# Six-legged walking robot kit

## Who it is for
- Schools, clubs and hobbyists who teach or learn how legged machines walk. They buy from our catalogue and bring their own controller, program and battery.
- We sell a kit of parts for a small six-legged "spider" robot driven by hobby servos.

## What it must do
- Walk forward and back, and turn, without dragging its feet.
- Reach 50 mm/s on a flat tabletop and step over a 10 mm obstacle.
- Carry 100 g: the buyer's controller and battery.
- Walk for ten minutes at a time in a lesson.

## Limits
- Standing: within 250 x 250 mm, and no higher than 100 mm without the battery.
- Mass: 350 g at most with servos, without the buyer's controller and battery.
- Dry rooms, 10 to 35 °C.

## Must fit
- A 6 V supply.
- Common servo controllers: rows of 0.64 mm square pins at 2.54 mm pitch, three pins to a servo (ground, supply, signal).
- Controllers and batteries differ, so leave fixing points for several sizes.

## Building and repair
- Built by a beginner with screwdrivers and small spanners. No glue, no soldering.
- A broken leg part can be changed without taking the other legs apart.

## Volume and cost
- 2,000 kits a year.
- Catalogue price 79 euros. Bought parts and materials must stay under 35 euros a kit.

## Our shop
- A small maker of teaching kits with printers, a lathe, a mill, sheet cutting and folding machines, and a packing bench. Outside firms mould, cast, turn and make circuit boards for us, and importers supply hobby parts.

## Design

**1. Feet that don't drag: three axes a leg**

Two axes a leg (swing and lift) would save six servos. But the foot then moves on an arc about the hip. At 53 mm reach, a 28 mm stride bows sideways by 53 − √(53² − 14²) = 1.9 mm, and the foot scrapes. A third axis, the knee, keeps the path straight. So there are eighteen servos: hip (upright axis), lift and knee (both level).

**2. What one foot carries**

The robot weighs 310 g and carries 100 g, so 4.0 N in all. It walks on alternating tripods, in which one middle leg stands alone on its side.

- Standing wide, a foot straight below its knee is about 38 mm beyond its lift axis. The lone foot takes half the weight: 2.0 N × 38 mm = 0.076 N m at the lift servo.
- With the feet drawn in to 53 mm from the hips and the corner legs fanned out by 50°, the corner feet stand 46.5 mm from the centreline and the middle foot 65.4 mm. The lone foot takes 4.0 × 46.5 / 112 = 1.7 N.

I design for the second gait. The wide stance is for standing on six feet.

**3. The servo: 9 g class**

Eighteen standard servos of about 40 g weigh 720 g, twice the limit. The 9 g type stalls at 0.157 N m at 6 V. I allow a third for continuous walking: 0.052 N m.

| Axis | Needs | Worked from |
|---|---|---|
| Hip | little | its axis is upright, so weight asks no torque of it; a third of stall still gives 1 N sideways at the foot |
| Lift | about 0.02 N m | 1.7 N × 9 mm at the end of the stride; a corner foot at its outer end, 0.9 N × 19 mm |
| Knee | up to 0.051 N m | 1.7 N × 28 mm; a corner foot at its inner end, 1.44 N × 35.5 mm |

The knee uses nearly the whole allowance, so it sets the stride at 28 mm: with 32 mm a corner knee would need 1.48 N × 36 mm = 0.053 N m at the inner end. The fastest move in walking is the lift axis raising a corner foot: 29° in 0.15 s, or about 200°/s, against 500°/s unloaded.

**4. Joints held on one side only**

Yokes with idler bearings would relieve the servo shafts, but they add eighteen bearings and more plates. The cost limit decides: hip arms and thigh links are screwed straight to servo horns.

The hip pays for it. It bears 1.7 N × 53 mm, less the leg's own weight, or about 73 N mm. The servo's two plain bearings are about 8.3 mm apart, so its 1.3 mm inner shaft takes 8.8 N over a free length of 4.4 mm. That is 39 N mm on 0.216 mm³, or 180 MPa. Steel bears it and nylon doesn't (plain steel yields at about 235 MPa, nylon below 100), so the order names the steel-shaft version.

**5. A frame of flat plates**

Five moulds at an assumed 3,000 euros each add 7.50 euros a kit in the first year, over a fifth of the parts budget. Folded aluminium needs deburring and could short the controller's pins. I take 3 mm black acrylic, laser-cut: no tooling, and edges that need no finishing. It asks for flat parts and holes of at least 2.2 mm on our cutter. Hip arms, thigh links and shins are cut from black PETG of the same thickness, because acrylic breaks to sharp edges in pupils' hands and PETG bends instead. There are 25 plates in five shapes, and each shape serves left and right.

**6. Turning from an upright axis to a level one without a bracket**

The lift servo lies on its side between the hip arm and a clamp plate, drawn together by two M3 bolts on a diagonal. Each plate has four holes, so the other diagonal serves the other side.

At 30 N a bolt, friction on two faces at 0.3 holds 36 N. The stack is 3 + 12.2 + 3 = 18.2 mm and the lock nut 4 mm, so a 25 mm bolt fills the nylon ring. The nuts are run up to the plate and one flat further, because a hard-tightened nut cracks acrylic.

**7. Leg lengths**

- Hip to lift: 44.5 mm.
- Lift to knee: 39 mm. Two horn arms, each 16.4 mm long from its axis, lie end to end behind the link with 6.2 mm between them.
- Knee to foot: 58 mm. The knee servo sits in the shin.

The spline steps by 17°, so the knee horn is set eight teeth round. The knee then travels from 47° past straight to 133° of fold. The kit's instructions have the controller stop it at 122°, before it meets a clamp bolt.

**8. A body that lets six legs swing**

The body plate is 133 x 69.5 mm. Hip stations are 64.2 mm apart, which leaves 28.8 mm between the hard parts of neighbouring legs standing square. The hip servos have their shafts inboard, because their leads leave at that end, toward the controller. Recesses in the long edges let a leg swing 51° rearward; with straight edges the clamp plate would touch at about 35°.

**9. Eighteen leads that must follow the legs**

Each servo comes with a 245 mm lead and a socket for the stated pins. I estimate that a corner knee needs 170 mm at full travel. Lift and knee leads run untied to a service loop of about 50 mm under the body. Only the middle and rear hip leads are bundled, in spiral wrap. The sockets hang in two rows of nine, mouths down, 27.5 mm above the floor. The controller hangs below them on 35 mm spacers, and the battery lies on top.

**Bought parts**

- 18 servos, steel-shaft version, with single-arm horns and leads, about 200 g together
- 24 M1.6 x 8 screws and nuts for servo tabs
- 18 tapping screws 2 x 8 (shaft centres) and 18 of 2 x 6 (horn arms)
- 12 M3 x 25 bolts and lock nuts
- spiral wrap

**Assembly**

1. Set every servo to mid-travel.
2. Fit six servos into the body from below.
3. Screw the horns to the arms and thigh links.
4. Hang each clamp plate slack on its bolts, slide the lift servo in until its tab meets a bolt, then set the nuts.
5. Screw the knee servos to the shins.
6. Press the thighs on their splines and fit the centre screws.
7. Press each leg on its hip and fit that centre screw.
8. Lay the leads, wrap the hip bundle, connect, and trim the centres in the controller.

For repair, one centre screw and two plugs free a whole leg.

**Check against the brief**

- Feet that don't drag: the third axis gives a straight path, and feet rise 16 mm. With gear play, and in turning: to be tested.
- 50 mm/s: 28 mm each half second, the stride that the knees allow, gives 56 mm/s on paper. Grip of the bare PETG feet: to be tested.
- 10 mm obstacle: the height is there, since feet rise 16 mm and the controller hangs over 20 mm up. With gear play, and with feet that land on the obstacle: to be tested.
- 100 g payload: the servos can hold it in the drawn-in gait, at about a third of stall with the load centred. But corner knees reach 0.051 N m, so little under the 0.052 allowed that carrying it through a lesson is to be tested. A wide-stance tripod asks 0.076 N m of the lift servo, well over it. The program is the buyer's, so the kit's instructions limit the stride to 28 mm and have the feet drawn in first.
- Ten minutes' walking: servo heating to be tested. At 2 to 9 A it takes 0.3 to 1.5 Ah, from a battery within the 100 g: mean current to be measured.
- Standing size: met, about 210 x 175 x 77 mm of 250 x 250 x 100. In walking, with the corner legs fanned out, it is about 300 mm long.
- Dry rooms, 10 to 35 °C: no seals needed; servo heat at 35 °C to be tested.
- Mass: met, 310 g of 350.
- 6 V and pin rows: met, since the servos take 4.8 to 6 V and their sockets 0.64 mm pins at 2.54 mm. The buyer's supply needs a switch and a 10 A fuse, and must not pass 6 V even freshly charged.
- Fixing points: met, twelve 4 mm holes, in patterns from 28 x 24 to 46 x 108 mm.
- Hand tools, no glue or solder: met, with cross-recess screws and nuts of 3.2 and 5.5 mm. A beginner's build: to be tried.
- Leg repair: met, by one centre screw and two untied leads.
- Parts cost: not costed. Flat plates, one servo type and one-sided joints serve it. But at 35 / 18 = 1.94 euros a servo nothing is left for the rest, so quotes are needed before release.
- 2,000 kits a year: 50,000 plates; cutting time to be worked out.

**Weak spots**

- The hip arm's 5 mm neck sees 10 MPa at its horn screw in walking, but about 7 N upward at the foot would bend it for good, where acrylic would snap at 10 N. A fall or a hard push does that. A wider neck would only pass the push on to the hip servo: by the sum in section 4, its shaft already sees about 870 MPa at 7 N. Which of the two gives way first has to be tried. Only hardened steel stands 870 MPa: the order must ask for it, or the hip needs a second bearing.
- PETG is about a third less stiff than acrylic, so sag at the feet, the clamps' grip on the lift servos and the 2.2 mm holes have to be tried.
- The frame has no stops. Legs can hit each other after about 20° of swing, so the kit's instructions have the controller fan out the corner legs first.
- The body sinks when power is cut, and plastic-gear play shows at the feet. The controller then lands first and needs a guard, which isn't in the model yet.

design.py (build123d, millimetres) builds the pieces and their assembly, and ends with product, the parts list, where each made piece names the folder of its shop programs.

FILE: design.py
"""Six-legged walking kit: 25 laser-cut plates and eighteen 9 g servos. The front is -y."""
from collections import namedtuple
from math import acos, asin, atan2, copysign, cos, degrees, hypot, pi, radians, sin, tan

from build123d import *


# Bought servo, SG90 type. Its own frame: output axis z, tabs' underside z = 0, long end -x.
CASE_L, CASE_W, CASE_R = 22.8, 12.2, 0.6
CASE_X = -5.3  # middle of the case, from the output axis
CASE_TOP, CASE_SEAM, CASE_BOTTOM = 6.8, -11.5, -15.9
CASE_WALL = 0.8
TABS_L, TAB_T, TAB_PITCH, TAB_HOLE, TAB_SLOT = 32.3, 2.5, 27.8, 2, 1.2
BOSS_D, PIN_BOSS_D, BOSS_TOP, EDGE_R = 11.6, 5.6, 10.8, 0.25
DIMPLE_D, DIMPLE_DEPTH, DIMPLE_PITCH, ROOF_DIMPLE_X = 2, 0.1, 7, -13.5  # ejector marks, in pairs on the tabs and the roof
SPLINE_D, SPLINE_ROOT, SPLINE_TEETH, SPLINE_TOP = 4.8, 4.4, 21, 13.8
LEAD_IN = 0.25  # chamfer on the spline and in the horn
SHAFT_PILOT, SHAFT_PILOT_DEPTH = 1.5, 4.3  # for the centre screw
LABEL_L, LABEL_H, LABEL_T, LABEL_Z = 17, 12, 0.1, -7.5  # blank, and let in flush
POST_X, POST_Y, POST_D = 20.4, 10, 2.2  # the case screws' pitches and posts
CASE_SCREW_D, CASE_SCREW_L, CASE_SCREW_SEAT = 1, 18, -14.9
WIRE_D = 1.1
LEAD_Z = CASE_SEAM - WIRE_D / 2

# Gear train, 261:1: module, the pinion's teeth, the wheel's teeth
Stage = namedtuple("Stage", "module pinion wheel")
STAGES = [Stage(0.2, 9, 47), Stage(0.25, 10, 38), Stage(0.3, 8, 32), Stage(0.4, 7, 23)]
SHIFT, BACKLASH, PRESSURE_ANGLE = 0.3, 0.04, 20
PIN_X = -STAGES[3].module * (STAGES[3].pinion + STAGES[3].wheel) / 2
MOTOR_X = PIN_X - STAGES[0].module * (STAGES[0].pinion + STAGES[0].wheel) / 2
FIRST_Z, SECOND_Z, THIRD_Z = (0.05, 1.4, 3.5), (1.8, 3, 6.1), (3.55, 5.6, 9.2)  # underside, wheel's top, pinion's top
OUTPUT_Z = (6.15, 9.2)
PIN_D, PIN_FOOT, PIN_TIP = 1.2, -2.5, 10.3
STEM_D, STEM_FLATS = 1.3, 0.9  # the potentiometer's steel shaft, which carries the output gear
STEM_FOOT, STEM_SHOULDER, STEM_TIP = -4.4, 7.4, 9.1
RUN = 0.06  # play of the plain bearings, on the diameter
LUG_R, LUG_L, LUG_W, STOP_ANGLE = 3.7, 1.2, 1, 116

# Motor, potentiometer and control board of the servo
MOTOR_D, MOTOR_FLATS, MOTOR_L, MOTOR_BUSH, MOTOR_SHAFT = 10, 8, 11.2, 4, 1
ARMATURE_D, ARMATURE_L, MOTOR_TAG_PITCH = 6.6, 7, 6.6
POT_L, POT_H, WIPER_D, WIPER_H = 9, 3.6, 7, 2
POT_LEG_X, POT_LEG_PITCH = -4.2, 2
BOARD_L, BOARD_W, BOARD_T, BOARD_X = 18.5, 9, 0.8, -5.6
BOARD_TOP = CASE_SEAM - WIRE_D
CHIP_L, CHIP_W, CHIP_H, CHIP_PITCH, CHIP_X = 4.9, 3.9, 1.4, 1.27, -0.5  # SOIC-8
LEAD_PAD_X = 2.5

# The servo's single-arm horn and its socket
HORN_HUB_D, HORN_H, HORN_T, HORN_WEB = 7, 4, 1.5, 1.2
HORN_ROOT_W, HORN_TIP_W, HORN_HOLE = 5.4, 3.8, 1.3
HORN_FIRST_HOLE, HORN_HOLE_PITCH = 4.5, 2
HORN_HOLES = [HORN_FIRST_HOLE + k * HORN_HOLE_PITCH for k in range(6)]
HORN_TOP = SPLINE_TOP + HORN_WEB
SOCKET_L, SOCKET_W, SOCKET_T, SOCKET_PITCH = 14, 7.8, 2.6, 2.54  # JR servo socket for 0.64 mm square pins
SOCKET_KEY, SOCKET_NOTCH = 0.6, (0.4, 3)  # bevels that key it; a grip notch in each edge

# Plates: body and clamps in acrylic, the legs' links in PETG
SHEET = 3
CORNER_R = 0.5
WINDOW_L, WINDOW_W = 23.2, 13  # the SG90 case, with play
HORN_SCREW_HOLE, BOLT_HOLE = 2.2, 3.2
TAB_SCREW_HOLE = 2.2  # the least that the laser cuts in this sheet
BODY_L, BODY_W = 133, 69.5
HIP_X, STATION = 12.4, 64.2
RECESS_L, RECESS_Y, WAIST_W = 29, 32, 54
SLOT_L, SLOT_W, SLOT_Y, SLOT_R = 24.5, 11, 37, 1
SPARE_HOLE, SPARE_GRID, SPARE_Y, SPARE_CORNERS = 4, (28, 24), 26, (46, 108)
ARM_W, ARM_NECK_W, CLAMP_L = 15, 5, 34.5
ARM_TAIL, ARM_NECK_END, ARM_SHOULDER_R = 2.5, 4, 8
BOLT_PITCH_L, BOLT_PITCH_W = 28.5, 9
COXA = 44.5  # hip axis to lift axis
CLAMP_X = COXA - CASE_X
THIGH, THIGH_W, THIGH_SHORT_END, THIGH_LONG_END = 39, 8, 2.7, 4.5  # THIGH: lift axis to knee axis
THIGH_WAIST_W, THIGH_WAIST_L, THIGH_SHOULDER = 5, 18, 1.2
SHIN, SHIN_W, SHIN_HEAD, SHIN_HEAD_R = 58, 15.5, 14, 4.5  # SHIN: knee axis to foot
SHIN_SHOULDER, SHIN_SHOULDER_R, SHIN_STEM, FOOT_W, FOOT_R = 20.5, 3, 36, 2.8, 1
ARM_SCREW_R, THIGH_SCREW_R = HORN_HOLES[4], HORN_HOLES[1]

# Fasteners: thread, length, head diameter, head height
Screw = namedtuple("Screw", "d length head_d head_h")
# The clamp's lock nuts are run up to the plate and one flat further, and stay there by their nylon ring: about 30 N a bolt.
BOLT = Screw(3, 25, 5, 1.7)  # through the nut's ring on the thickest sheet
TAB_SCREW = Screw(1.6, 8, 3.2, 1.3)
CENTRE_SCREW = Screw(2, 8, 3.5, 1.5)  # 3.8 deep in the output
HORN_SCREW = Screw(2, 6, 3.4, 1.3)  # full thread right through the horn's arm: it drives the link and holds it down
FLANGE_D, FLANGE_T, TAPPING_PITCH, TAPPING_POINT = 5, 0.4, 0.6, 1
BOLT_NUT, TAB_NUT = (5.5, 2.4), (3.2, 1.3)  # ISO 10511 and ISO 4032: across flats, height of the hexagon
LOCK_RING_D, LOCK_RING_H, LOCK_RING_EDGE = 5.2, 1.6, 0.4
LIFT_Y = (BOLT_PITCH_W + BOLT.d) / 2  # the lift servo is pushed into its clamp until a tab stops on the inner bolt

# The leads under the body, with heights from the hip servos' tabs
BEND_R = 3.8
SOCKETS_X, SOCKETS_Y, SOCKETS_STEP, SOCKETS_TOP = 10, 10, 4.5, -16  # two rows of nine, mouths down
LOOP_TOP, LOOP_BOTTOM = -3, -30  # service loop of each lift and knee lead
FOLD_Y, FOLD_Z, FOLD_R, FOLD_DRIFT = -66, -15.4, 9.6, 3  # the hank of the middle and rear hips' leads
HANK_LAYER, HANK_RUN_OUT = 1.2, 11
WRAP_Y, WRAP_BORE, WRAP_T, WRAP_PITCH, WRAP_GAP, WRAP_TURNS = -34, 11, 0.6, 4, 0.5, 2

# Pose. side: -1 left, 1 right; row: -1 front to 1 rear; swing: to the rear; lean: foot outward
Leg = namedtuple("Leg", "name side row swing lean")
LEGS = [
    Leg("front left", -1, -1, 1, 0),
    Leg("middle left", -1, 0, 2, 3),
    Leg("rear left", -1, 1, 1, -15),
    Leg("front right", 1, -1, 5, -3),
    Leg("middle right", 1, 0, 0, 4),
    Leg("rear right", 1, 1, 6, -7),
]
STANCE = 57.5  # floor to the underside of the hip servos' tabs
LIFT_Z = HORN_TOP - CASE_W / 2
KNEE_SLIP = 8  # spline teeth by which the knee horn is set round, so that the servo's travel begins 47 degrees past straight
KNEE_FOLD = 122  # the controller's limit, short of the outer clamp bolt
SERVO_TRAVEL = 90  # each way from the middle
HIP_TRAVEL = {-1: 36, 1: 51}  # forward and rearward, where the leg comes to the body plate's edge


# ---------------------------------------------------------------- the five plates


def make_body_plate():
    servo_pitch = 2 * (HIP_X - CASE_X)
    recess_depth = (BODY_W - WAIST_W) / 2
    with BuildPart() as plate:
        with BuildSketch() as outline:
            Rectangle(BODY_W, BODY_L)
            with GridLocations(BODY_W, 2 * RECESS_Y, 2, 2):
                Rectangle(2 * recess_depth, RECESS_L, mode=Mode.SUBTRACT)
            with GridLocations(servo_pitch, STATION, 2, 3):  # windows; the four at the ends are open
                Rectangle(WINDOW_L, WINDOW_W, mode=Mode.SUBTRACT)
            fillet(outline.vertices(), CORNER_R)
            with GridLocations(0, 2 * SLOT_Y, 1, 2):
                RectangleRounded(SLOT_W, SLOT_L, SLOT_R, mode=Mode.SUBTRACT)
        extrude(amount=SHEET)
        with GridLocations(servo_pitch, STATION, 2, 3):
            with GridLocations(TAB_PITCH, 0, 2, 1):
                Hole(TAB_SCREW_HOLE / 2)
        with GridLocations(0, 2 * SPARE_Y, 1, 2):  # for the buyer's controller and battery
            with GridLocations(*SPARE_GRID, 2, 2):
                Hole(SPARE_HOLE / 2)
        with GridLocations(*SPARE_CORNERS, 2, 2):
            Hole(SPARE_HOLE / 2)
    return plate.part


def make_hip_arm():
    """Origin on the hip axis, x outward."""
    shoulder, end = CLAMP_X - CLAMP_L / 2, CLAMP_X + CLAMP_L / 2
    with BuildPart() as arm:
        with BuildSketch() as outline:
            with BuildLine():
                neck = Polyline((-ARM_TAIL, 0), (-ARM_TAIL, ARM_NECK_W / 2), (ARM_NECK_END, ARM_NECK_W / 2))
                flare = TangentArc(neck @ 1, (shoulder, ARM_W / 2), tangent=(1, 0))
                Polyline(flare @ 1, (end, ARM_W / 2), (end, 0))
                mirror(about=Plane.XZ)
            make_face()
            columns = outline.vertices().filter_by(lambda v: abs(v.Y) > 1).group_by(Axis.X)
            fillet(columns[0] + columns[-1], CORNER_R)
            fillet(outline.vertices().filter_by(lambda v: abs(v.X - shoulder) < 0.01), ARM_SHOULDER_R)
        extrude(amount=SHEET)
        with Locations((0, 0), (ARM_SCREW_R, 0)):
            Hole(HORN_SCREW_HOLE / 2)
        with Locations((CLAMP_X, 0)):
            with GridLocations(BOLT_PITCH_L, BOLT_PITCH_W, 2, 2):
                Hole(BOLT_HOLE / 2)
    return arm.part


def make_clamp_plate():
    """Under the lift servo, drawn up by two bolts."""
    with BuildPart() as plate:
        with BuildSketch():
            RectangleRounded(CLAMP_L, ARM_W, CORNER_R)
        extrude(amount=SHEET)
        with GridLocations(BOLT_PITCH_L, BOLT_PITCH_W, 2, 2):
            Hole(BOLT_HOLE / 2)
    return plate.part


def make_thigh_link():
    """Origin midway between the lift and knee axes, the long end toward +x; either end fits either servo."""
    waist, pad = THIGH_WAIST_L / 2, THIGH_WAIST_L / 2 + THIGH_SHOULDER
    with BuildPart() as link:
        with BuildSketch() as outline:
            with Locations((-THIGH / 2 - THIGH_SHORT_END, 0)):
                Rectangle(THIGH_SHORT_END + THIGH + THIGH_LONG_END, THIGH_W, align=(Align.MIN, Align.CENTER))
            with PolarLocations(0, 2):
                Polygon((-waist, THIGH_WAIST_W / 2), (waist, THIGH_WAIST_W / 2), (pad, THIGH_W / 2), (-pad, THIGH_W / 2), align=None, mode=Mode.SUBTRACT)
            fillet(outline.vertices(), CORNER_R)
        extrude(amount=SHEET)
        for pitch in (THIGH, THIGH - 2 * THIGH_SCREW_R):
            with GridLocations(pitch, 0, 2, 1):
                Hole(HORN_SCREW_HOLE / 2)
    return link.part


def make_shin():
    """Origin on the knee axis, the foot toward -x."""
    with BuildPart() as shin:
        with BuildSketch() as outline:
            with BuildLine():
                stem = Polyline((-SHIN, 0), (-SHIN, FOOT_W / 2), (-SHIN_STEM, FOOT_W / 2))
                flare = TangentArc(stem @ 1, (-SHIN_SHOULDER, SHIN_W / 2), tangent=(1, 0))
                Polyline(flare @ 1, (SHIN_HEAD, SHIN_W / 2), (SHIN_HEAD, 0))
                mirror(about=Plane.XZ)
            make_face()
            for x, radius in ((-SHIN, FOOT_R), (-SHIN_SHOULDER, SHIN_SHOULDER_R), (SHIN_HEAD, SHIN_HEAD_R)):
                fillet(outline.vertices().filter_by(lambda v: abs(v.X - x) < 0.01 and abs(v.Y) > 1), radius)
            with Locations((CASE_X, 0)):
                RectangleRounded(WINDOW_L, WINDOW_W, CORNER_R, mode=Mode.SUBTRACT)
        extrude(amount=SHEET)
        with Locations((CASE_X, 0)):
            with GridLocations(TAB_PITCH, 0, 2, 1):
                Hole(TAB_SCREW_HOLE / 2)
    return shin.part


# ---------------------------------------------------------------- the bought servo

UP = (Align.CENTER, Align.CENTER, Align.MIN)
DOWN = (Align.CENTER, Align.CENTER, Align.MAX)
POSTS = [(CASE_X + i * POST_X / 2, j * POST_Y / 2) for i in (-1, 1) for j in (-1, 1)]
LABEL_SEATS = [Pos(CASE_X, j * (CASE_W - LABEL_T) / 2, LABEL_Z) for j in (-1, 1)]
CASE_END = CASE_X + CASE_L / 2


def polar(radius, angle):
    return radius * cos(angle), radius * sin(angle)


def case_outline():
    with BuildSketch() as outline:
        with Locations((CASE_X, 0)):
            RectangleRounded(CASE_L, CASE_W, CASE_R)
    return outline.sketch


def case_room():
    """Inside the walls, clear of the four screw posts."""
    with BuildSketch() as room:
        with Locations((CASE_X, 0)):
            Rectangle(CASE_L - 2 * CASE_WALL, CASE_W - 2 * CASE_WALL)
        with Locations(*POSTS):
            Circle(POST_D / 2, mode=Mode.SUBTRACT)
    return room.sketch


def gear_outline(module, teeth, shift):
    """Involute teeth, each flank as one arc; the first tooth points along +x."""
    alpha, pitch_r = radians(PRESSURE_ANGLE), module * teeth / 2
    base_r = pitch_r * cos(alpha)
    root_r, tip_r = pitch_r - (1.25 - shift) * module, pitch_r + (1 + shift) * module
    thickness = module * (pi / 2 + 2 * shift * tan(alpha)) - BACKLASH / 2

    def half_angle(r):
        roll = acos(min(base_r / r, 1))
        return thickness / (2 * pitch_r) + tan(alpha) - alpha - tan(roll) + roll

    flank = [(r, half_angle(r)) for r in (root_r, (root_r + tip_r) / 2, tip_r)]
    step, edges = 2 * pi / teeth, []
    for k in range(teeth):
        rising = [polar(r, k * step - a) for r, a in flank]
        falling = [polar(r, k * step + a) for r, a in reversed(flank)]
        edges += [Edge.make_three_point_arc(*rising), Edge.make_line(rising[-1], falling[0]),
                  Edge.make_three_point_arc(*falling), Edge.make_line(falling[-1], polar(root_r, (k + 1) * step - flank[0][1]))]
    return Face(Wire(edges))


def spline_outline():
    radii = (SPLINE_D / 2, SPLINE_ROOT / 2)
    return Face(Wire.make_polygon([polar(radii[k % 2], k * pi / SPLINE_TEETH) for k in range(2 * SPLINE_TEETH)]))


def make_servo_top_cover():
    roof, gear_room = CASE_TOP - CASE_WALL, OUTPUT_Z[1] + 0.1
    with BuildPart() as cover:
        extrude(case_outline(), amount=CASE_TOP)
        fillet(cover.faces().sort_by(Axis.Z)[-1].edges(), EDGE_R)
        with BuildSketch(Plane.XY.offset(CASE_TOP)):
            Circle(BOSS_D / 2)
            with Locations((PIN_X / 2, 0)):
                SlotCenterToCenter(-PIN_X, PIN_BOSS_D)
        extrude(amount=BOSS_TOP - CASE_TOP)
        fillet(cover.faces().sort_by(Axis.Z)[-1].edges(), EDGE_R)
        with BuildSketch():
            with Locations((CASE_X, 0)):
                RectangleRounded(TABS_L, CASE_W, CASE_R)
                with PolarLocations(TAB_PITCH / 2, 2):
                    Circle(TAB_HOLE / 2, mode=Mode.SUBTRACT)
                    Rectangle(TABS_L - TAB_PITCH, TAB_SLOT, align=(Align.MIN, Align.CENTER), mode=Mode.SUBTRACT)
        extrude(amount=TAB_T)
        with Locations((CASE_X - TAB_PITCH / 2, 0, TAB_T), (CASE_X + TAB_PITCH / 2, 0, TAB_T), (ROOF_DIMPLE_X, 0, CASE_TOP)):
            with GridLocations(0, DIMPLE_PITCH, 1, 2):
                Hole(DIMPLE_D / 2, DIMPLE_DEPTH)
        extrude(case_room(), amount=roof, mode=Mode.SUBTRACT)
        Cylinder(BOSS_D / 2 - CASE_WALL, BOSS_TOP - CASE_WALL, align=UP, mode=Mode.SUBTRACT)
        with Locations((PIN_X, 0)):
            Cylinder(PIN_BOSS_D / 2 - CASE_WALL, gear_room, align=UP, mode=Mode.SUBTRACT)
            Cylinder(PIN_D / 2, PIN_TIP, align=UP, mode=Mode.SUBTRACT)
        with BuildSketch(Plane.XY.offset(gear_room)):  # thrust collar, and two stops for the output's lug
            Circle(SPLINE_D / 2 + 0.6)
            with PolarLocations(LUG_R + LUG_L / 2, 2, -STOP_ANGLE, 2 * STOP_ANGLE, endpoint=True):
                Rectangle(2 * LUG_L, LUG_W)
        extrude(amount=BOSS_TOP - CASE_WALL - gear_room)
        Hole((SPLINE_D + RUN) / 2)  # the output's plain bearing
        with Locations(*POSTS):
            Cylinder(CASE_SCREW_D / 2, CASE_SCREW_SEAT + CASE_SCREW_L + 0.5, align=UP, mode=Mode.SUBTRACT)
    return cover.part


def make_servo_middle_case():
    with BuildPart() as case:
        extrude(case_outline(), amount=CASE_SEAM)
        extrude(Pos(Z=-CASE_WALL) * case_room(), amount=CASE_SEAM, mode=Mode.SUBTRACT)
        Cylinder(STEM_D / 2 + 0.4, SECOND_Z[0] - 0.05, align=UP)  # the shaft's bearing; it carries the second gear
        Hole((STEM_D + RUN) / 2)
        with Locations((PIN_X, 0)):
            Cylinder(PIN_D, CASE_WALL - PIN_FOOT, align=DOWN)
            Cylinder(PIN_D / 2, -PIN_FOOT, align=DOWN, mode=Mode.SUBTRACT)
        with Locations((MOTOR_X, 0)):
            Hole(MOTOR_BUSH / 2)
        with Locations(*POSTS):
            Hole(CASE_SCREW_D / 2 + 0.05)
        with Locations(*LABEL_SEATS):
            Box(LABEL_L, LABEL_T, LABEL_H, mode=Mode.SUBTRACT)
    return case.part


def make_servo_bottom_cover():
    with BuildPart() as cover:
        extrude(Pos(Z=CASE_SEAM) * case_outline(), amount=CASE_BOTTOM - CASE_SEAM)
        fillet(cover.faces().sort_by(Axis.Z)[0].edges(), EDGE_R)
        extrude(Pos(Z=CASE_SEAM) * case_room(), amount=CASE_BOTTOM - CASE_SEAM + CASE_WALL, mode=Mode.SUBTRACT)
        with Locations(*POSTS):
            Hole(CASE_SCREW_D / 2 + 0.05)
        with Locations(*[(x, y, CASE_SCREW_SEAT) for x, y in POSTS]):  # notches for the screw heads
            Box(POST_D, POST_D, CASE_SCREW_SEAT - CASE_BOTTOM, align=DOWN, mode=Mode.SUBTRACT)
        with Locations((CASE_END, 0, CASE_SEAM)):  # the lead's way out
            Box(3 * CASE_WALL, 3 * WIRE_D + 0.4, WIRE_D + 0.2, align=DOWN, mode=Mode.SUBTRACT)
        with Locations(*LABEL_SEATS):
            Box(LABEL_L, LABEL_T, LABEL_H, mode=Mode.SUBTRACT)
    return cover.part


def make_servo_case_screw():
    with BuildPart() as screw:
        Cylinder(CASE_SCREW_D / 2, CASE_SCREW_L, align=UP)
        Cylinder(0.9 * CASE_SCREW_D, 0.7 * CASE_SCREW_D, align=DOWN)
    return screw.part


def make_servo_label():
    with BuildPart() as label:
        Box(LABEL_L, LABEL_T, LABEL_H)
    return label.part


def make_servo_motor():
    """Flat-sided can with its magnets, front bush and two solder tags."""
    back = -CASE_WALL - MOTOR_L
    with BuildPart() as motor:
        with BuildSketch(Plane.XY.offset(-CASE_WALL)):
            Circle(MOTOR_D / 2)
            Rectangle(MOTOR_FLATS, MOTOR_D, mode=Mode.INTERSECT)
        extrude(amount=-MOTOR_L)
        Cylinder(MOTOR_BUSH / 2, CASE_WALL, align=DOWN)
        with Locations((0, 0, back + MOTOR_L / 2)):
            Cylinder(ARMATURE_D / 2 + 0.2, MOTOR_L - 2, mode=Mode.SUBTRACT)
        Hole((MOTOR_SHAFT + RUN) / 2)
        with Locations((0, 0, back)):
            with GridLocations(0, MOTOR_TAG_PITCH, 1, 2):
                Box(1.4, 0.4, back - BOARD_TOP, align=DOWN)
    return motor.part


def make_servo_rotor():
    """Three-pole armature, shaft and pinion."""
    with BuildPart() as rotor:
        with BuildSketch(Plane.XY.offset(-CASE_WALL - MOTOR_L / 2)):
            Circle(ARMATURE_D / 2)
            with PolarLocations(ARMATURE_D / 2, 3):
                Rectangle(ARMATURE_D / 2, 0.8, mode=Mode.SUBTRACT)
        extrude(amount=ARMATURE_L / 2, both=True)
        with Locations((0, 0, -CASE_WALL - MOTOR_L)):
            Cylinder(MOTOR_SHAFT / 2, MOTOR_L + CASE_WALL + FIRST_Z[1], align=UP)
        extrude(Pos(Z=FIRST_Z[0]) * gear_outline(STAGES[0].module, STAGES[0].pinion, SHIFT), amount=FIRST_Z[1] + 0.4)
    return rotor.part


def compound_gear(driven, driving, heights, axle):
    """The wheel of one stage with the pinion of the next on top."""
    low, middle, high = heights
    with BuildPart() as gear:
        extrude(Pos(Z=low) * gear_outline(driven.module, driven.wheel, -SHIFT), amount=middle - low)
        extrude(Pos(Z=middle) * gear_outline(driving.module, driving.pinion, SHIFT), amount=high - middle)
        Hole((axle + RUN) / 2)
    return gear.part


def make_servo_first_gear():
    return compound_gear(STAGES[0], STAGES[1], FIRST_Z, PIN_D)


def make_servo_second_gear():
    return compound_gear(STAGES[1], STAGES[2], SECOND_Z, STEM_D)


def make_servo_third_gear():
    return compound_gear(STAGES[2], STAGES[3], THIRD_Z, PIN_D)


def make_servo_shaft():
    """The potentiometer's shaft: the output's lower journal and the second gear's axle, with flats for output and wiper"""
    with BuildPart() as shaft:
        with Locations((0, 0, STEM_FOOT)):
            Cylinder(STEM_D / 2, STEM_TIP - STEM_FOOT, align=UP)
        for z, way_out in ((STEM_SHOULDER, UP), (-CASE_WALL, DOWN)):
            with Locations(*[(0, j * STEM_FLATS, z) for j in (-1, 1)]):
                Box(STEM_D, STEM_FLATS, POT_H, align=way_out, mode=Mode.SUBTRACT)
    return shaft.part


def make_servo_output():
    """Output gear with its journal, spline and stop lug; it is pushed onto the steel shaft."""
    low, high = OUTPUT_Z
    with BuildPart() as output:
        extrude(Pos(Z=BOSS_TOP) * spline_outline(), amount=SPLINE_TOP - BOSS_TOP)
        with Locations((0, 0, SPLINE_TOP)):
            nose_r, length = SPLINE_D / 2 - LEAD_IN, SPLINE_TOP - BOSS_TOP
            Cone(nose_r + length, nose_r, length, align=DOWN, mode=Mode.INTERSECT)
        with Locations((0, 0, high)):
            Cylinder(SPLINE_D / 2, BOSS_TOP - high, align=UP)
        extrude(Pos(Z=low) * gear_outline(STAGES[3].module, STAGES[3].wheel, -SHIFT), amount=high - low)
        with Locations((-LUG_R, 0, high)):
            Box(LUG_L, LUG_W, 0.6, align=UP)
        add(make_servo_shaft(), mode=Mode.SUBTRACT)
        with Locations((0, 0, SPLINE_TOP)):
            Hole(SHAFT_PILOT / 2, SHAFT_PILOT_DEPTH)
    return output.part


def make_servo_gear_pin():
    with BuildPart() as pin:
        with Locations((0, 0, PIN_FOOT)):
            Cylinder(PIN_D / 2, PIN_TIP - PIN_FOOT, align=UP)
    return pin.part


def make_servo_potentiometer():
    """5 kilohm track in its housing, with three legs down to the board."""
    back = -CASE_WALL - POT_H
    with BuildPart() as pot:
        with BuildSketch(Plane.XY.offset(-CASE_WALL)) as outline:
            Rectangle(POT_L, POT_L)
            chamfer(outline.vertices().group_by(Axis.X)[-1], 2)
        extrude(amount=-POT_H)
        with Locations((0, 0, -CASE_WALL)):
            Hole((WIPER_D + RUN) / 2, WIPER_H + 0.1)
        Hole(STEM_D / 2 + 0.2)
        with Locations((POT_LEG_X, 0, back)):
            with GridLocations(0, POT_LEG_PITCH, 1, 3):
                Box(0.4, 0.8, back - BOARD_TOP, align=DOWN)
    return pot.part


def make_servo_wiper():
    """The potentiometer's rotor, on the flats of the shaft."""
    with BuildPart() as wiper:
        with BuildSketch(Plane.XY.offset(-CASE_WALL - 0.1)):
            Circle(WIPER_D / 2)
            Rectangle(STEM_D, STEM_FLATS, mode=Mode.SUBTRACT)
        extrude(amount=-WIPER_H)
    return wiper.part


def make_servo_board():
    """It hangs on the motor's tags and the potentiometer's legs."""
    with BuildPart() as board:
        with BuildSketch(Plane.XY.offset(BOARD_TOP)) as outline:
            with Locations((BOARD_X, 0)):
                Rectangle(BOARD_L, BOARD_W)
            chamfer(outline.vertices(), 1.2)
            with Locations((MOTOR_X, 0)):
                Circle(MOTOR_BUSH / 2, mode=Mode.SUBTRACT)
        extrude(amount=-BOARD_T)
    return board.part


def make_servo_chip():
    """Pulse comparator and H-bridge, under the board."""
    with BuildPart() as chip:
        with Locations((CHIP_X, 0, BOARD_TOP - BOARD_T)):
            Box(CHIP_L, CHIP_W, CHIP_H, align=DOWN)
            with GridLocations(CHIP_PITCH, 0, 4, 1):
                Box(0.4, CHIP_W + 2, 0.3, align=DOWN)
    return chip.part


def make_servo_horn():
    """In the servo's frame, the arm along +x."""
    with BuildPart() as horn:
        with BuildSketch(Plane.XY.offset(HORN_TOP)):
            reach = HORN_HOLES[-1]
            Polygon((0, -HORN_ROOT_W / 2), (reach, -HORN_TIP_W / 2), (reach, HORN_TIP_W / 2), (0, HORN_ROOT_W / 2), align=None)
            with Locations((reach, 0)):
                Circle(HORN_TIP_W / 2)
        extrude(amount=-HORN_T)
        with Locations((0, 0, HORN_TOP)):
            Cylinder(HORN_HUB_D / 2, HORN_H, align=DOWN)
        extrude(Pos(Z=SPLINE_TOP) * spline_outline(), amount=-HORN_H, mode=Mode.SUBTRACT)
        with Locations((0, 0, HORN_TOP - HORN_H)):
            Cone(SPLINE_D / 2 + LEAD_IN, SPLINE_D / 2 - LEAD_IN, 2 * LEAD_IN, align=UP, mode=Mode.SUBTRACT)
        Hole(HORN_SCREW_HOLE / 2)
        with Locations(*[(r, 0) for r in HORN_HOLES]):
            Hole(HORN_HOLE / 2)
    return horn.part


def make_servo_socket():
    """The lead enters at y = 0, the mouth looks toward +y."""
    with BuildPart() as socket:
        with Locations((0, SOCKET_L / 2)):
            Box(SOCKET_W, SOCKET_L, SOCKET_T)
        chamfer(socket.faces().sort_by(Axis.Z)[0].edges().filter_by(Axis.Y), SOCKET_KEY)
        with Locations((0, SOCKET_L / 4)):
            with GridLocations(SOCKET_W - SOCKET_NOTCH[0], 0, 2, 1):
                Box(*SOCKET_NOTCH, SOCKET_T, mode=Mode.SUBTRACT)
        for y, z, size in ((0, 0, (1.8, 8, 1.8)), (SOCKET_L, 0, (0.9, 12, 0.9)), (2 * SOCKET_L / 3, SOCKET_T / 2, (1.4, 3, 0.8))):
            with Locations((0, y, z)):  # wire entries, pin mouths, latch windows
                with GridLocations(SOCKET_PITCH, 0, 3, 1):
                    Box(*size, mode=Mode.SUBTRACT)
    return socket.part


# ---------------------------------------------------------------- bought fasteners


def pan_head_screw(size, point=0.0, flange=0.0):
    """Cross-recessed; the head bears on z = 0. A tapping screw has a point."""
    r, head_r = size.d / 2, size.head_d / 2
    tip = [(r, point - size.length), (0.2 * r, -size.length)] if point else [(r, 0.12 * size.d - size.length), (0.76 * r, -size.length)]
    with BuildPart() as screw:
        with BuildSketch(Plane.XZ) as section:
            Polygon((0, -size.length), *reversed(tip), (r, 0), (head_r, 0), (head_r, size.head_h), (0, size.head_h), align=None)
            fillet(section.vertices().group_by(Axis.Y)[-1].sort_by(Axis.X)[-1], 0.65 * size.head_h)
        revolve(axis=Axis.Z)
        if flange:
            Cylinder(flange / 2, FLANGE_T, align=UP)
        with BuildSketch(Plane.XY.offset(size.head_h)):
            for angle in (0, 90):
                Rectangle(0.58 * size.head_d, 0.14 * size.head_d, rotation=angle)
        extrude(amount=-0.7 * size.head_h, mode=Mode.SUBTRACT)
    return screw.part


def hexagon_nut(thread, flats, height):
    with BuildPart() as nut:
        Cylinder(flats / 2 / cos(pi / 6), height, align=UP)
        chamfer(nut.edges().filter_by(GeomType.CIRCLE), 0.06 * flats)
        with BuildSketch():
            RegularPolygon(flats / 2, 6, major_radius=False)
        extrude(amount=height, mode=Mode.INTERSECT)
        Hole(thread / 2)
    return nut.part


def make_clamp_bolt():
    return pan_head_screw(BOLT)


def make_clamp_nut():
    """Nylon-insert lock nut."""
    with BuildPart() as nut:
        add(hexagon_nut(BOLT.d, *BOLT_NUT))
        with Locations((0, 0, BOLT_NUT[1])):
            Cylinder(LOCK_RING_D / 2, LOCK_RING_H, align=UP)
        chamfer(nut.faces().sort_by(Axis.Z)[-1].edges(), LOCK_RING_EDGE)
        Hole(BOLT.d / 2)
    return nut.part


def make_tab_screw():
    return pan_head_screw(TAB_SCREW)


def make_tab_nut():
    return hexagon_nut(TAB_SCREW.d, *TAB_NUT)


def make_centre_screw():
    return pan_head_screw(CENTRE_SCREW, point=TAPPING_POINT, flange=FLANGE_D)


def make_horn_screw():
    return pan_head_screw(HORN_SCREW, point=TAPPING_POINT)


def make_cable_wrap():
    """A short length of the kit's spiral wrap, wound round the hank"""
    with BuildPart() as wrap:
        with BuildLine():
            Helix(WRAP_PITCH, WRAP_TURNS * WRAP_PITCH, WRAP_BORE / 2)
        with BuildSketch(Plane.XZ):
            with Locations(((WRAP_BORE + WRAP_T) / 2, 0)):
                Rectangle(WRAP_T, WRAP_PITCH - WRAP_GAP)
        sweep(is_frenet=True)
    return wrap.part


# ---------------------------------------------------------------- where the servos and links stand

# case: its frame; horn: the arm's angle in that frame; slip: spline teeth from the output's first tooth to the arm;
# travel: the output's limits about mid-travel
Servo = namedtuple("Servo", "joint case horn slip case_body horn_body travel")


def turned(frame, angle):
    return frame * Rot(Z=angle)


def horn_frame(servo):
    return turned(servo.case, servo.horn)


def output_angle(servo):
    """180 at mid-travel."""
    return (servo.horn - servo.slip * 360 / SPLINE_TEETH) % 360


def stance_of(leg):
    """The thigh's droop and the knee's bend that stand the foot on the floor."""
    lean = radians(leg.lean)
    knee_height = (SHIN - FOOT_R) * cos(lean) + (FOOT_W / 2 - FOOT_R) * abs(sin(lean)) + FOOT_R
    droop = degrees(asin((STANCE + LIFT_Z - knee_height) / THIGH))
    return droop, 90 - droop - leg.lean


def hip_limit(leg, end):
    """The furthest swing forward (end -1) or rearward (1); toward its own end of the body a corner leg is free."""
    return end * (SERVO_TRAVEL if end == leg.row else HIP_TRAVEL[end])


def servos_of(leg):
    """Hip, lift and knee servo of a leg."""
    droop, bend = stance_of(leg)
    coxa, thigh, shin = (f"{leg.name} {link}" for link in ("coxa", "thigh", "shin"))
    full = [-SERVO_TRAVEL, SERVO_TRAVEL]

    case = turned(Pos(leg.side * HIP_X, leg.row * STATION, STANCE), 90 + 90 * leg.side)
    swing = [leg.side * hip_limit(leg, end) for end in (-1, 1)]
    hip = Servo(f"{leg.name} hip", case, 180 + leg.side * leg.swing, 0, "body", coxa, swing)
    case = horn_frame(hip) * Plane((COXA, -leg.side * LIFT_Y, LIFT_Z), x_dir=(-1, 0, 0), z_dir=(0, -leg.side, 0)).location
    lift = Servo(f"{leg.name} lift", case, 180 - leg.side * droop, 0, coxa, thigh, full)
    case = turned(horn_frame(lift) * Pos(THIGH), 180 - leg.side * bend)
    fold = [-leg.side * SERVO_TRAVEL, leg.side * (KNEE_FOLD + KNEE_SLIP * 360 / SPLINE_TEETH - 180)]
    knee = Servo(f"{leg.name} knee", case, leg.side * bend, -KNEE_SLIP * leg.side, shin, thigh, fold)
    return hip, lift, knee


def gear_frames(servo):
    """Rotor, first, second and third gear and output, each turned so that its teeth mesh."""
    angle = output_angle(servo)
    frames, x = [turned(servo.case, angle)], 0
    for stage, next_x in zip(reversed(STAGES), (PIN_X, 0, PIN_X, MOTOR_X)):
        toward = 180 if next_x < x else 0
        angle = toward + 180 + (180 - (angle - toward) * stage.wheel) / stage.pinion
        frames.insert(0, turned(servo.case * Pos(next_x), angle))
        x = next_x
    return frames


HIPS, LIFTS, KNEES = zip(*[servos_of(leg) for leg in LEGS])
SERVOS = [servo for three in zip(HIPS, LIFTS, KNEES) for servo in three]
TABS = [servo.case * Pos(CASE_X + end * TAB_PITCH / 2) for pair in zip(HIPS, KNEES) for servo in pair for end in (-1, 1)]
BOLTS = [horn_frame(hip) * Pos(CLAMP_X + end * BOLT_PITCH_L / 2, end * leg.side * BOLT_PITCH_W / 2) for leg, hip in zip(LEGS, HIPS) for end in (-1, 1)]
CLAMP_Z = HORN_TOP - CASE_W - SHEET
LINK_TOP = HORN_TOP + SHEET


# ---------------------------------------------------------------- the leads

# No lift or knee lead is tied or wrapped: it follows its leg, and draws what it needs from a service loop under the body.
# At the ends of all three ranges a corner knee needs 170 mm of its 245, a middle knee 120 and a lift 110.
# Each socket's place in its row, counted from the middle servos: forward negative
SOCKET_PLACES = {"front hip": -5, "middle hip": -4, "rear hip": -3, "front lift": -2, "front knee": -1,
                 "middle lift": 1, "middle knee": 2, "rear knee": 3, "rear lift": 4}
# The leads in the hank: how far each lies from the centreline, and its layer (0 outside)
HANK = {"rear hip": (3.5, 0), "middle hip": (1.8, 1)}
# Ways along the thigh and along the hip arm (outward from the hip axis, rearward, up), then under the body (outward, y, up)
WAYS = {
    "front hip": ([], [], [(3.5, -59, -21.5), (7, -50, -18), (9.5, -41, -11)]),
    "front lift": ([], [(31, 7, 7)], [(37, -53, -1), (29, -47, -5), (26, -34, -4.5), (26.5, -22, -4.5)]),
    "front knee": ([(76, 10, 14), (64, 12.5, 11)], [(45, 14.5, 6)], [(35, -46, -0.5), (26, -40, -0.5), (22.5, -28, -0.2), (22.5, -16, -0.2)]),
    "front right knee": ([(77, 9, 14), (65, 12, 10)], [(45, 15, 4)], [(34, -38.5, -1), (25, -33, -0.2), (22.5, -25, -0.2), (22.5, -16, -0.2)]),
    "middle hip": ([], [], [(2.2, -5, -21.5)]),
    "middle lift": ([], [(32, 5.5, 6.5)], [(38, 6.5, -1), (29.5, 10, -4.5)]),
    "middle knee": ([(76, 8, 13), (66, 12.5, 7)], [(46, 13, 0)], [(43, 9, -6), (31, 13.5, -6)]),
    "rear hip": ([], [], [(5, 64, -22), (9, 58, -25), (9.5, 45, -25), (5.5, 31, -25)]),
    "rear right hip": ([], [], [(4.5, 63, -22), (4.5, 56, -25), (-4, 47.5, -25), (-2, 34, -25)]),
    "rear lift": ([], [(32, 5.5, 7)], [(37.5, 67.5, -0.5), (33, 57, -3), (23, 47, -3), (23, 33, -3.5)]),
    "rear knee": ([(76.5, 10, 14), (65, 13, 8.5)], [(47, 12, -1), (40, -4, -8)], [(30, 26, -5)]),
    "rear left knee": ([(76.5, 7, 12.5), (66, 12.5, 5.5)], [(47, 11.5, -1.5), (43, -5, -7)], [(33, 24, -4.5)]),
}
X, Y, Z = Vector(1, 0, 0), Vector(0, 1, 0), Vector(0, 0, 1)

# A point on a lead: along is its direction there and across the way from brown to orange, where these are fixed
Mark = namedtuple("Mark", "body at along across", defaults=(None, None))


def point(frame, *at):
    return (frame * Pos(*at)).position


def way(frame, *along):
    return point(frame, *along) - frame.position


def kind_of(servo):
    """The joint's name without its side."""
    row, _, joint = servo.joint.split()
    return f"{row} {joint}"


def socket_y(servo):
    place = SOCKET_PLACES[kind_of(servo)]
    return copysign(SOCKETS_Y + (abs(place) - 1) * SOCKETS_STEP, place)


def socket_frame(leg, servo):
    """The socket hangs on its lead, mouth down and brown outward."""
    return turned(Pos(leg.side * SOCKETS_X, socket_y(servo), STANCE + SOCKETS_TOP), 90 + 90 * leg.side) * Rot(X=-90)


def under_body(leg, out, y, up, along=None, across=None):
    return Mark("body", Vector(leg.side * out, y, STANCE + up), along, across)


def service_loop(leg, servo):
    """Down, round, up again and over to the socket: 50 mm that the leg can draw out."""
    inward, low = X * -leg.side, LOOP_BOTTOM + BEND_R
    turns = [(4, LOOP_TOP - 3 * BEND_R, -Z), (4, low, -Z), (3, LOOP_BOTTOM, inward), (2, low, Z), (2, LOOP_TOP - BEND_R, Z), (1, LOOP_TOP, inward), (0, LOOP_TOP - BEND_R, -Z)]
    return [under_body(leg, SOCKETS_X + k * BEND_R, socket_y(servo), up, along, Y) for k, up, along in turns]


def hank_route(leg, servo):
    """Forward between the rows of sockets and through the wrap, up round the fold between the front servos, and back under the slot."""
    out, layer = HANK[kind_of(servo)]
    radius, drift = FOLD_R - layer * HANK_LAYER, leg.side * FOLD_DRIFT
    low, high = FOLD_Z - radius, FOLD_Z + radius
    run = [(out, y, low, -Y) for y in (leg.row * STATION / 2 - STATION / 5, WRAP_Y - WRAP_TURNS * WRAP_PITCH)]
    fold = [(out + drift, FOLD_Y, low, -Y), (out + drift / 3, FOLD_Y - radius, FOLD_Z, Z), (out, FOLD_Y, high, Y), (out, socket_y(servo) - HANK_RUN_OUT, high, Y)]
    return [under_body(leg, *mark, X * -leg.side) for mark in run + fold]


def lead_route(leg, hip, servo):
    """From the servo's board to its socket."""
    out, across = way(servo.case, 1, 0, 0), way(servo.case, 0, 1, 0)
    route = [Mark(servo.case_body, point(servo.case, at, 0, LEAD_Z), out, across) for at in (LEAD_PAD_X, CASE_END + (0 if servo is hip else 1))]
    if servo is hip:
        route.append(Mark("body", point(servo.case, CASE_END + BEND_R, 0, LEAD_Z - BEND_R), -Z, across))
    on_thigh, on_arm, on_body = WAYS.get(servo.joint) or WAYS[kind_of(servo)]
    for body, places in ((servo.horn_body, on_thigh), (hip.horn_body, on_arm)):
        route += [Mark(body, point(horn_frame(hip), a, leg.side * b, c)) for a, b, c in places]
    route += [under_body(leg, *place) for place in on_body]
    if servo is not hip:
        route += service_loop(leg, servo)
    elif kind_of(servo) in HANK:
        route += hank_route(leg, servo)
    return route + [under_body(leg, SOCKETS_X, socket_y(servo), SOCKETS_TOP - depth, -Z, X * -leg.side) for depth in (0, SOCKET_L / 4)]


def lead_wires(leg, hip, servo):
    """Brown (ground), red (supply) and orange (signal) side by side; the flat lead twists evenly between the marks that fix it."""
    bodies, points, along, fixed = zip(*lead_route(leg, hip, servo))
    ways = [(w or (points[k] - points[k - 1]).normalized() + (points[k + 1] - points[k]).normalized()).normalized() for k, w in enumerate(along)]
    across, last = [fixed[0]], 0
    for k in range(1, len(points)):
        halfway = (ways[k - 1] + ways[k]).normalized()
        across.append(across[-1] - halfway * (2 * across[-1].dot(halfway)))
        if fixed[k]:
            twist = across[k].get_signed_angle(fixed[k], ways[k])
            for n in range(last + 1, k):
                across[n] = across[n].rotate(Axis((0, 0, 0), ways[n]), twist * (n - last) / (k - last))
            across[k], last = fixed[k], k
    pitches = [WIRE_D] * (len(points) - 2) + [SOCKET_PITCH] * 2
    return [{"d": WIRE_D, "finish": finish, "through": [[b, p + a * (n * pitch), w] for b, p, a, pitch, w in zip(bodies, points, across, pitches, ways)]}
            for n, finish in ((-1, "#5e2a1e plastic"), (0, "#cf3524 plastic"), (1, "#f39a45 plastic"))]


# ---------------------------------------------------------------- the show

FOOT_REACH, FAN, STRIDE, STEP_HEIGHT = 53, 50, 28, 16
STEP_FLAT, STEP_OUT = 0.6, 6  # the share of the stride that a swinging foot spends at full height, and how far out it goes there
FOOT_AHEAD = LIFT_Y + TAB_T + SHEET / 2  # of the hip arm's centre plane
BRACE = 32  # the middle feet step so far forward before the front legs rise
WAVE_SWING, WAVE_LIFT, WAVE_STRETCH = -40, 60, -76
PAIRS = [[leg for leg in LEGS if leg.side * leg.row == diagonal] for diagonal in (1, -1, 0)]


def leg_move(leg, swing, up=0, tuck=0):
    """swing: to the rear, from square to the body; up: the thigh rises; tuck: the knee folds."""
    return {f"{leg.name} hip": leg.side * (swing - leg.swing), f"{leg.name} lift": leg.side * up, f"{leg.name} knee": -leg.side * tuck}


def foot_move(leg, out, rear, up):
    """The joint angles that put the foot outward and rearward of its hip axis, and up off the floor."""
    offset = asin(FOOT_AHEAD / hypot(out, rear))
    along, down = hypot(out, rear) * cos(offset) - COXA, STANCE + LIFT_Z - FOOT_R - up
    shin = SHIN - FOOT_R
    bend = acos((along**2 + down**2 - THIGH**2 - shin**2) / (2 * THIGH * shin))
    droop = atan2(down, along) - atan2(shin * sin(bend), THIGH + shin * cos(bend))
    standing_droop, standing_bend = stance_of(leg)
    return leg_move(leg, degrees(atan2(rear, out) + offset), standing_droop - degrees(droop), degrees(bend) - standing_bend)


def standing_foot(leg):
    droop, bend = map(radians, stance_of(leg))
    along = COXA + THIGH * cos(droop) + (SHIN - FOOT_R) * cos(droop + bend)
    return Vector(polar(hypot(along, FOOT_AHEAD), radians(leg.swing) - atan2(FOOT_AHEAD, along)))


def walking_foot(leg, phase=0, lifted=0):
    """Tripod 1 is forward at phase 1 and tripod -1 at phase -1; the lifted one swings through the air."""
    tripod = leg.side * (1 if leg.row else -1)
    in_air = tripod == lifted
    out, rear = polar(FOOT_REACH + STEP_OUT * in_air, radians(leg.row * FAN))
    return Vector(out, rear - tripod * phase * STRIDE / 2, STEP_HEIGHT * in_air)


def show_steps():
    feet, steps = {leg: standing_foot(leg) for leg in LEGS}, []

    def go(seconds, places):
        feet.update(places)
        steps.append({"move": {joint: angle for leg in LEGS for joint, angle in foot_move(leg, *feet[leg]).items()}, "seconds": seconds})

    def step(legs, goal):
        go(0.15, {leg: (feet[leg] + goal(leg)) / 2 + Z * STEP_HEIGHT for leg in legs})
        go(0.15, {leg: goal(leg) for leg in legs})

    for pair in PAIRS:
        step(pair, walking_foot)
    phases = [0, 1, -1, 1, -1, 1, 0]
    for start, end in zip(phases, phases[1:]):
        half, lifted = (end - start) / 2, copysign(1, end - start)
        for share, in_air, seconds in ((-STEP_FLAT, lifted, 0.15), (STEP_FLAT, lifted, 0.2), (1, 0, 0.15)):
            go(seconds, {leg: walking_foot(leg, start + half * (1 + share), in_air) for leg in LEGS})
    front = [leg for leg in LEGS if leg.row == -1]
    step(PAIRS[-1], lambda leg: walking_foot(leg) - Y * BRACE)
    go(0.15, {leg: walking_foot(leg) + Z * STEP_HEIGHT + X * STEP_OUT for leg in front})
    wave = {joint: angle for leg in front for joint, angle in leg_move(leg, WAVE_SWING, WAVE_LIFT, WAVE_STRETCH).items()}
    steps.append({"move": steps[-1]["move"] | wave, "seconds": 0.5})
    go(0.5, {})
    go(0.15, {leg: walking_foot(leg) for leg in front})
    for pair in reversed(PAIRS):
        step(pair, standing_foot)
    return steps

if __name__ == "__main__":
    hip_arm, clamp_plate, thigh_link, shin = make_hip_arm(), make_clamp_plate(), make_thigh_link(), make_shin()
    top_cover, middle_case, bottom_cover = make_servo_top_cover(), make_servo_middle_case(), make_servo_bottom_cover()
    case_screw, label, gear_pin = make_servo_case_screw(), make_servo_label(), make_servo_gear_pin()
    motor, rotor, output, shaft = make_servo_motor(), make_servo_rotor(), make_servo_output(), make_servo_shaft()
    first_gear, second_gear, third_gear = make_servo_first_gear(), make_servo_second_gear(), make_servo_third_gear()
    potentiometer, wiper, board, chip = make_servo_potentiometer(), make_servo_wiper(), make_servo_board(), make_servo_chip()
    horn, socket = make_servo_horn(), make_servo_socket()
    clamp_bolt, clamp_nut, tab_screw, tab_nut = make_clamp_bolt(), make_clamp_nut(), make_tab_screw(), make_tab_nut()
    centre_screw, horn_screw = make_centre_screw(), make_horn_screw()
    trains = [gear_frames(s) for s in SERVOS]

    assembly = Compound(children=[
        Pos(Z=STANCE + TAB_T) * make_body_plate(),  # Body plate-1
        *[horn_frame(s) * Pos(Z=HORN_TOP) * hip_arm for s in HIPS],  # Hip arm
        *[horn_frame(s) * Pos(CLAMP_X, 0, CLAMP_Z) * clamp_plate for s in HIPS],  # Clamp plate
        *[turned(horn_frame(s) * Pos(THIGH / 2, 0, HORN_TOP), 90 - 90 * leg.side) * thigh_link for leg, s in zip(LEGS, LIFTS)],  # Thigh link
        *[s.case * Pos(Z=TAB_T) * shin for s in KNEES],  # Shin
        *[s.case * top_cover for s in SERVOS],  # Servo top cover
        *[s.case * middle_case for s in SERVOS],  # Servo middle case
        *[s.case * bottom_cover for s in SERVOS],  # Servo bottom cover
        *[s.case * Pos(x, y, CASE_SCREW_SEAT) * case_screw for s in SERVOS for x, y in POSTS],  # Servo case screw
        *[s.case * seat * label for s in SERVOS for seat in LABEL_SEATS],  # Servo label
        *[s.case * Pos(MOTOR_X) * motor for s in SERVOS],  # Servo motor
        *[s.case * Pos(PIN_X) * gear_pin for s in SERVOS],  # Servo gear pin
        *[s.case * potentiometer for s in SERVOS],  # Servo potentiometer
        *[s.case * board for s in SERVOS],  # Servo board
        *[s.case * chip for s in SERVOS],  # Servo chip
        *[train[0] * rotor for train in trains],  # Servo rotor
        *[train[1] * first_gear for train in trains],  # Servo first gear
        *[train[2] * second_gear for train in trains],  # Servo second gear
        *[train[3] * third_gear for train in trains],  # Servo third gear
        *[train[4] * output for train in trains],  # Servo output
        *[train[4] * shaft for train in trains],  # Servo shaft
        *[train[4] * wiper for train in trains],  # Servo wiper
        *[horn_frame(s) * horn for s in SERVOS],  # Servo horn
        *[socket_frame(leg, s) * socket for leg, *three in zip(LEGS, HIPS, LIFTS, KNEES) for s in three],  # Servo socket
        *[s.case * Pos(Z=LINK_TOP) * centre_screw for s in SERVOS],  # Centre screw
        *[horn_frame(s) * Pos(ARM_SCREW_R if s in HIPS else THIGH_SCREW_R, 0, LINK_TOP) * horn_screw for s in SERVOS],  # Horn screw
        *[at * Pos(Z=TAB_T + SHEET) * tab_screw for at in TABS],  # Tab screw
        *[at * Rot(180, 0, 90) * tab_nut for at in TABS],  # Tab nut
        *[at * Pos(Z=LINK_TOP) * clamp_bolt for at in BOLTS],  # Clamp bolt
        *[at * Pos(Z=CLAMP_Z) * Rot(X=180) * clamp_nut for at in BOLTS],  # Clamp nut
        Pos(0, WRAP_Y, STANCE + FOLD_Z - FOLD_R + HANK_LAYER / 2) * Rot(X=90) * make_cable_wrap(),  # Cable wrap-1
    ])

    def copies(piece, n, each=1):
        """The copies of a piece that belong to servo or leg number n."""
        return [f"{piece}-{each * (n - 1) + k + 1}" for k in range(each)]

    def fixed_parts(n):
        singles = ("top cover", "middle case", "bottom cover", "motor", "gear pin", "potentiometer", "board", "chip")
        return [f"Servo {part}-{n}" for part in singles] + copies("Servo case screw", n, 4) + copies("Servo label", n, 2)

    TRAIN = ("rotor", "first gear", "second gear", "third gear", "output")

    def whole_servo(n):
        return fixed_parts(n) + [f"Servo {part}-{n}" for part in (*TRAIN, "shaft", "wiper")]

    bodies = {"body": ["Body plate-1"]}
    for n, (hip, lift, knee) in enumerate(zip(HIPS, LIFTS, KNEES), 1):
        bodies[hip.horn_body] = [f"Hip arm-{n}", f"Clamp plate-{n}", *copies("Clamp bolt", n, 2), *copies("Clamp nut", n, 2)]
        bodies[lift.horn_body] = [f"Thigh link-{n}"]
        bodies[knee.case_body] = [f"Shin-{n}", *copies("Tab screw", 2 * n, 2), *copies("Tab nut", 2 * n, 2)]

    # The frame has no stops, and the hips' ranges overlap: a leg meets a standing neighbour after about 20 degrees,
    # so the controller fans the corner legs out before it walks, which frees the middle legs' whole range.
    joints, couples, drives = [], [], []
    for n, (servo, train) in enumerate(zip(SERVOS, trains), 1):
        bodies[servo.case_body] += fixed_parts(n)
        bodies[servo.horn_body] += [f"{piece}-{n}" for piece in ("Servo output", "Servo shaft", "Servo wiper", "Servo horn", "Centre screw", "Horn screw")]
        axis = way(servo.case, 0, 0, 1)
        if servo in KNEES:  # here the output stands and the case turns
            on, moves, sense = servo.horn_body, servo.case_body, -1
        else:
            on, moves, sense = servo.case_body, servo.horn_body, 1
        joints.append({"name": servo.joint, "type": "hinge", "on": on, "moves": moves, "at": point(servo.case, 0, 0, BOSS_TOP), "axis": axis,
                       "range": sorted(round(sense * (180 + end - output_angle(servo))) for end in servo.travel)})
        # peak: the stall torque at 6 V; rated: a third of it; speed: without load at 4.8 V, a little more at 6 V
        drives.append({"joint": servo.joint, "by": [f"Servo top cover-{n}", f"Servo output-{n}"], "rated": 0.052, "peak": 0.157, "speed": 500})
        driver = servo.joint
        for k in (3, 2, 1, 0):
            name = f"{servo.joint} {TRAIN[k]}"
            bodies[name] = [f"Servo {TRAIN[k]}-{n}"]
            joints.append({"name": name, "type": "hinge", "on": servo.case_body, "moves": name, "at": train[k].position, "axis": axis})
            couples.append({"follows": name, "drive": driver, "ratio": -sense * STAGES[k].wheel / STAGES[k].pinion,
                            "between": [f"Servo {TRAIN[k]}-{n}", f"Servo {TRAIN[k + 1]}-{n}"]})
            driver, sense = name, 1

    def put(names, side=None, travel=25):
        return {"put": names, "from": side, "travel": travel} if side is not None else {"put": names}

    ABOVE, BELOW = Vector(0, 0, 1), Vector(0, 0, -1)
    order = [put(["Body plate-1"])]
    for n in range(1, 7):
        order += [put(whole_servo(3 * n - 2), BELOW), put(copies("Tab screw", 2 * n - 1, 2), ABOVE), put(copies("Tab nut", 2 * n - 1, 2), BELOW)]
    for n, (leg, lift_servo) in enumerate(zip(LEGS, LIFTS), 1):
        hip, lift, knee = 3 * n - 2, 3 * n - 1, 3 * n
        front = way(lift_servo.case, 0, 0, 1)
        order += [
            {"group": f"{leg.name} thigh", "steps": [
                put([f"Thigh link-{n}"]),
                put([f"Servo horn-{lift}", f"Servo horn-{knee}"], -front),
                put([f"Horn screw-{lift}", f"Horn screw-{knee}"], front)]},
            {"group": f"{leg.name} shin", "steps": [
                put([f"Shin-{n}"]),
                put(whole_servo(knee), -front),
                put(copies("Tab screw", 2 * n, 2), front),
                put(copies("Tab nut", 2 * n, 2), -front)]},
            {"group": f"{leg.name} leg", "steps": [
                put([f"Hip arm-{n}"]),
                put([f"Servo horn-{hip}"], BELOW),
                put([f"Horn screw-{hip}"], ABOVE),
                put(copies("Clamp bolt", n, 2), ABOVE),
                put([f"Clamp plate-{n}"], BELOW),  # the bolts guide it
                put(copies("Clamp nut", n, 2), BELOW),  # left half a turn slack until the servo is in
                put(whole_servo(lift), front),
                put([f"@{leg.name} thigh"], front),
                put([f"Centre screw-{lift}"], front),
                put([f"@{leg.name} shin"], -front, 40),
                put([f"Centre screw-{knee}"], front)]},
            put([f"@{leg.name} leg"], ABOVE, 80),
            put([f"Centre screw-{hip}"], ABOVE),
        ]
    # Each socket hangs on its servo's lead from the start; here it is laid into its row under the body
    order += [put([f"Servo socket-{n}"], BELOW) for n in range(1, len(SERVOS) + 1)]
    order.append({"put": ["Cable wrap-1"], "in_place": "wound"})

    def plate(folder, material="acrylic"):
        return {"folder": folder, "material": material, "finish": "black plastic"}

    def of_servo(material, finish, grams):
        return {"bought": "hobby servo micro 9 g (SG90), plastic gears, steel output shaft, 4.8 to 6 V, 0.157 N m", "material": material, "finish": finish, "grams": grams}

    def steel_screw(name, size, pitch, grams):
        thread = {"male": True, "d": size.d, "pitch": pitch, "from": [0, 0, 0], "to": [0, 0, -size.length]}
        return {"bought": name, "material": "steel", "finish": "nickel", "grams": grams, "threads": [thread]}

    TINT, WHITE = "#1838d0 clear", "white plastic"
    product = {
        "name": "Hexapod servo spider robot kit",
        "yearly": 2000,
        "pieces": {
            "Body plate": plate("body_plate"),
            "Hip arm": plate("hip_arm", "PETG"),
            "Clamp plate": plate("clamp_plate"),
            "Thigh link": plate("thigh_link", "PETG"),
            "Shin": plate("shin", "PETG"),
            "Servo top cover": of_servo("PC", TINT, 1.1),
            "Servo middle case": of_servo("PC", TINT, 1.0),
            "Servo bottom cover": of_servo("PC", TINT, 0.5),
            "Servo case screw": of_servo("steel", "nickel", 0.12),
            "Servo label": of_servo("PET", "#cfcbb4 plastic", 0.02),
            "Servo motor": of_servo("steel", "zinc steel", 2.9),
            "Servo rotor": of_servo("copper", "copper", 1.3),
            "Servo first gear": of_servo("PA6", WHITE, 0.11),
            "Servo second gear": of_servo("PA6", WHITE, 0.11),
            "Servo third gear": of_servo("PA6", WHITE, 0.19),
            "Servo output": of_servo("PA6", WHITE, 0.31),
            "Servo shaft": of_servo("steel", "steel", 0.13),
            "Servo gear pin": of_servo("steel", "steel", 0.11),
            "Servo potentiometer": of_servo("PBT-GF30", "#d9823a plastic", 0.35),
            "Servo wiper": of_servo("acetal (POM)", "black plastic", 0.1),
            "Servo board": of_servo("FR4", "#1c7a48 plastic", 0.3),
            "Servo chip": of_servo("epoxy", "black plastic", 0.08),
            # horn and lead come with the servo; they are listed apart because they are fitted apart
            "Servo horn": {"bought": "servo horn, single arm, 21 teeth", "material": "PA6", "finish": WHITE, "grams": 0.2},
            "Servo socket": {"bought": "servo lead 245 mm with JR socket, 3 way, 2.54 mm, 3 A", "material": "PA6", "finish": "black plastic", "grams": 1.8},
            "Centre screw": steel_screw("flanged pan head tapping screw 2 x 8, cross recess", CENTRE_SCREW, -TAPPING_PITCH, 0.29),
            "Horn screw": steel_screw("pan head tapping screw 2 x 6, cross recess", HORN_SCREW, -TAPPING_PITCH, 0.19),
            "Tab screw": {"bought": "ISO7045 M1.6x8"},
            "Tab nut": {"bought": "ISO4032 M1.6"},
            "Clamp bolt": steel_screw("small pan head screw M3 x 25, cross recess", BOLT, 0.5, 1.37),
            "Clamp nut": {"bought": "ISO10511 M3"},
            "Cable wrap": {"bought": "spiral cable wrap for bundles to 12 mm, polyethylene", "material": "LDPE", "finish": "clear", "grams": 0.15, "flexible": True},
        },
        "bodies": bodies,
        "joints": joints,
        "couples": couples,
        "drives": drives,
        "balances": True,
        "carries": [{"on": ["Body plate-1"], "newtons": 1}],
        # The payload is the buyer's controller, hung under the body plate, and battery, on top of it; a foot carries nothing when it is in the air.
        "tools": [{"on": "Body plate-1", "at": [0, 0, STANCE + TAB_T], "payload_kg": 0.1},
                  *[{"on": f"Shin-{n}", "at": point(s.case, -SHIN, 0, TAB_T + SHEET / 2), "payload_kg": 0} for n, s in enumerate(KNEES, 1)]],
        # Supply and controller are the buyer's, and aren't part of the kit. The controller hangs on 35 mm spacers from the four
        #   spare holes beside the slots, pins up, right under the two rows of sockets; the battery's wires come down the rear slot.
        # Servo rail: 6 V from the buyer's pack, through a switch and a 10 A fuse that are the stop; 2 to 9 A in walking.
        #   Red (supply) and brown (ground) of each lead carry 0.1 to 0.5 A, and 1 A at stall; wire and socket bear 1.4 and 3 A.
        # Signals: eighteen pulse outputs of the buyer's controller, 0.5 to 2.4 ms at 50 Hz, on the orange wires, with a common ground.
        # Motors: each on the H-bridge of its own servo's board, by two soldered tags.
        # Encoders: each potentiometer on the same board, by three soldered legs. There are no brakes, other sensors or fans.
        "cables": [wire for leg, *three in zip(LEGS, HIPS, LIFTS, KNEES) for servo in three for wire in lead_wires(leg, three[0], servo)],
        "order": order,
        "show": show_steps(),
        "spec": {"grams": 310, "volts": 6},
    }
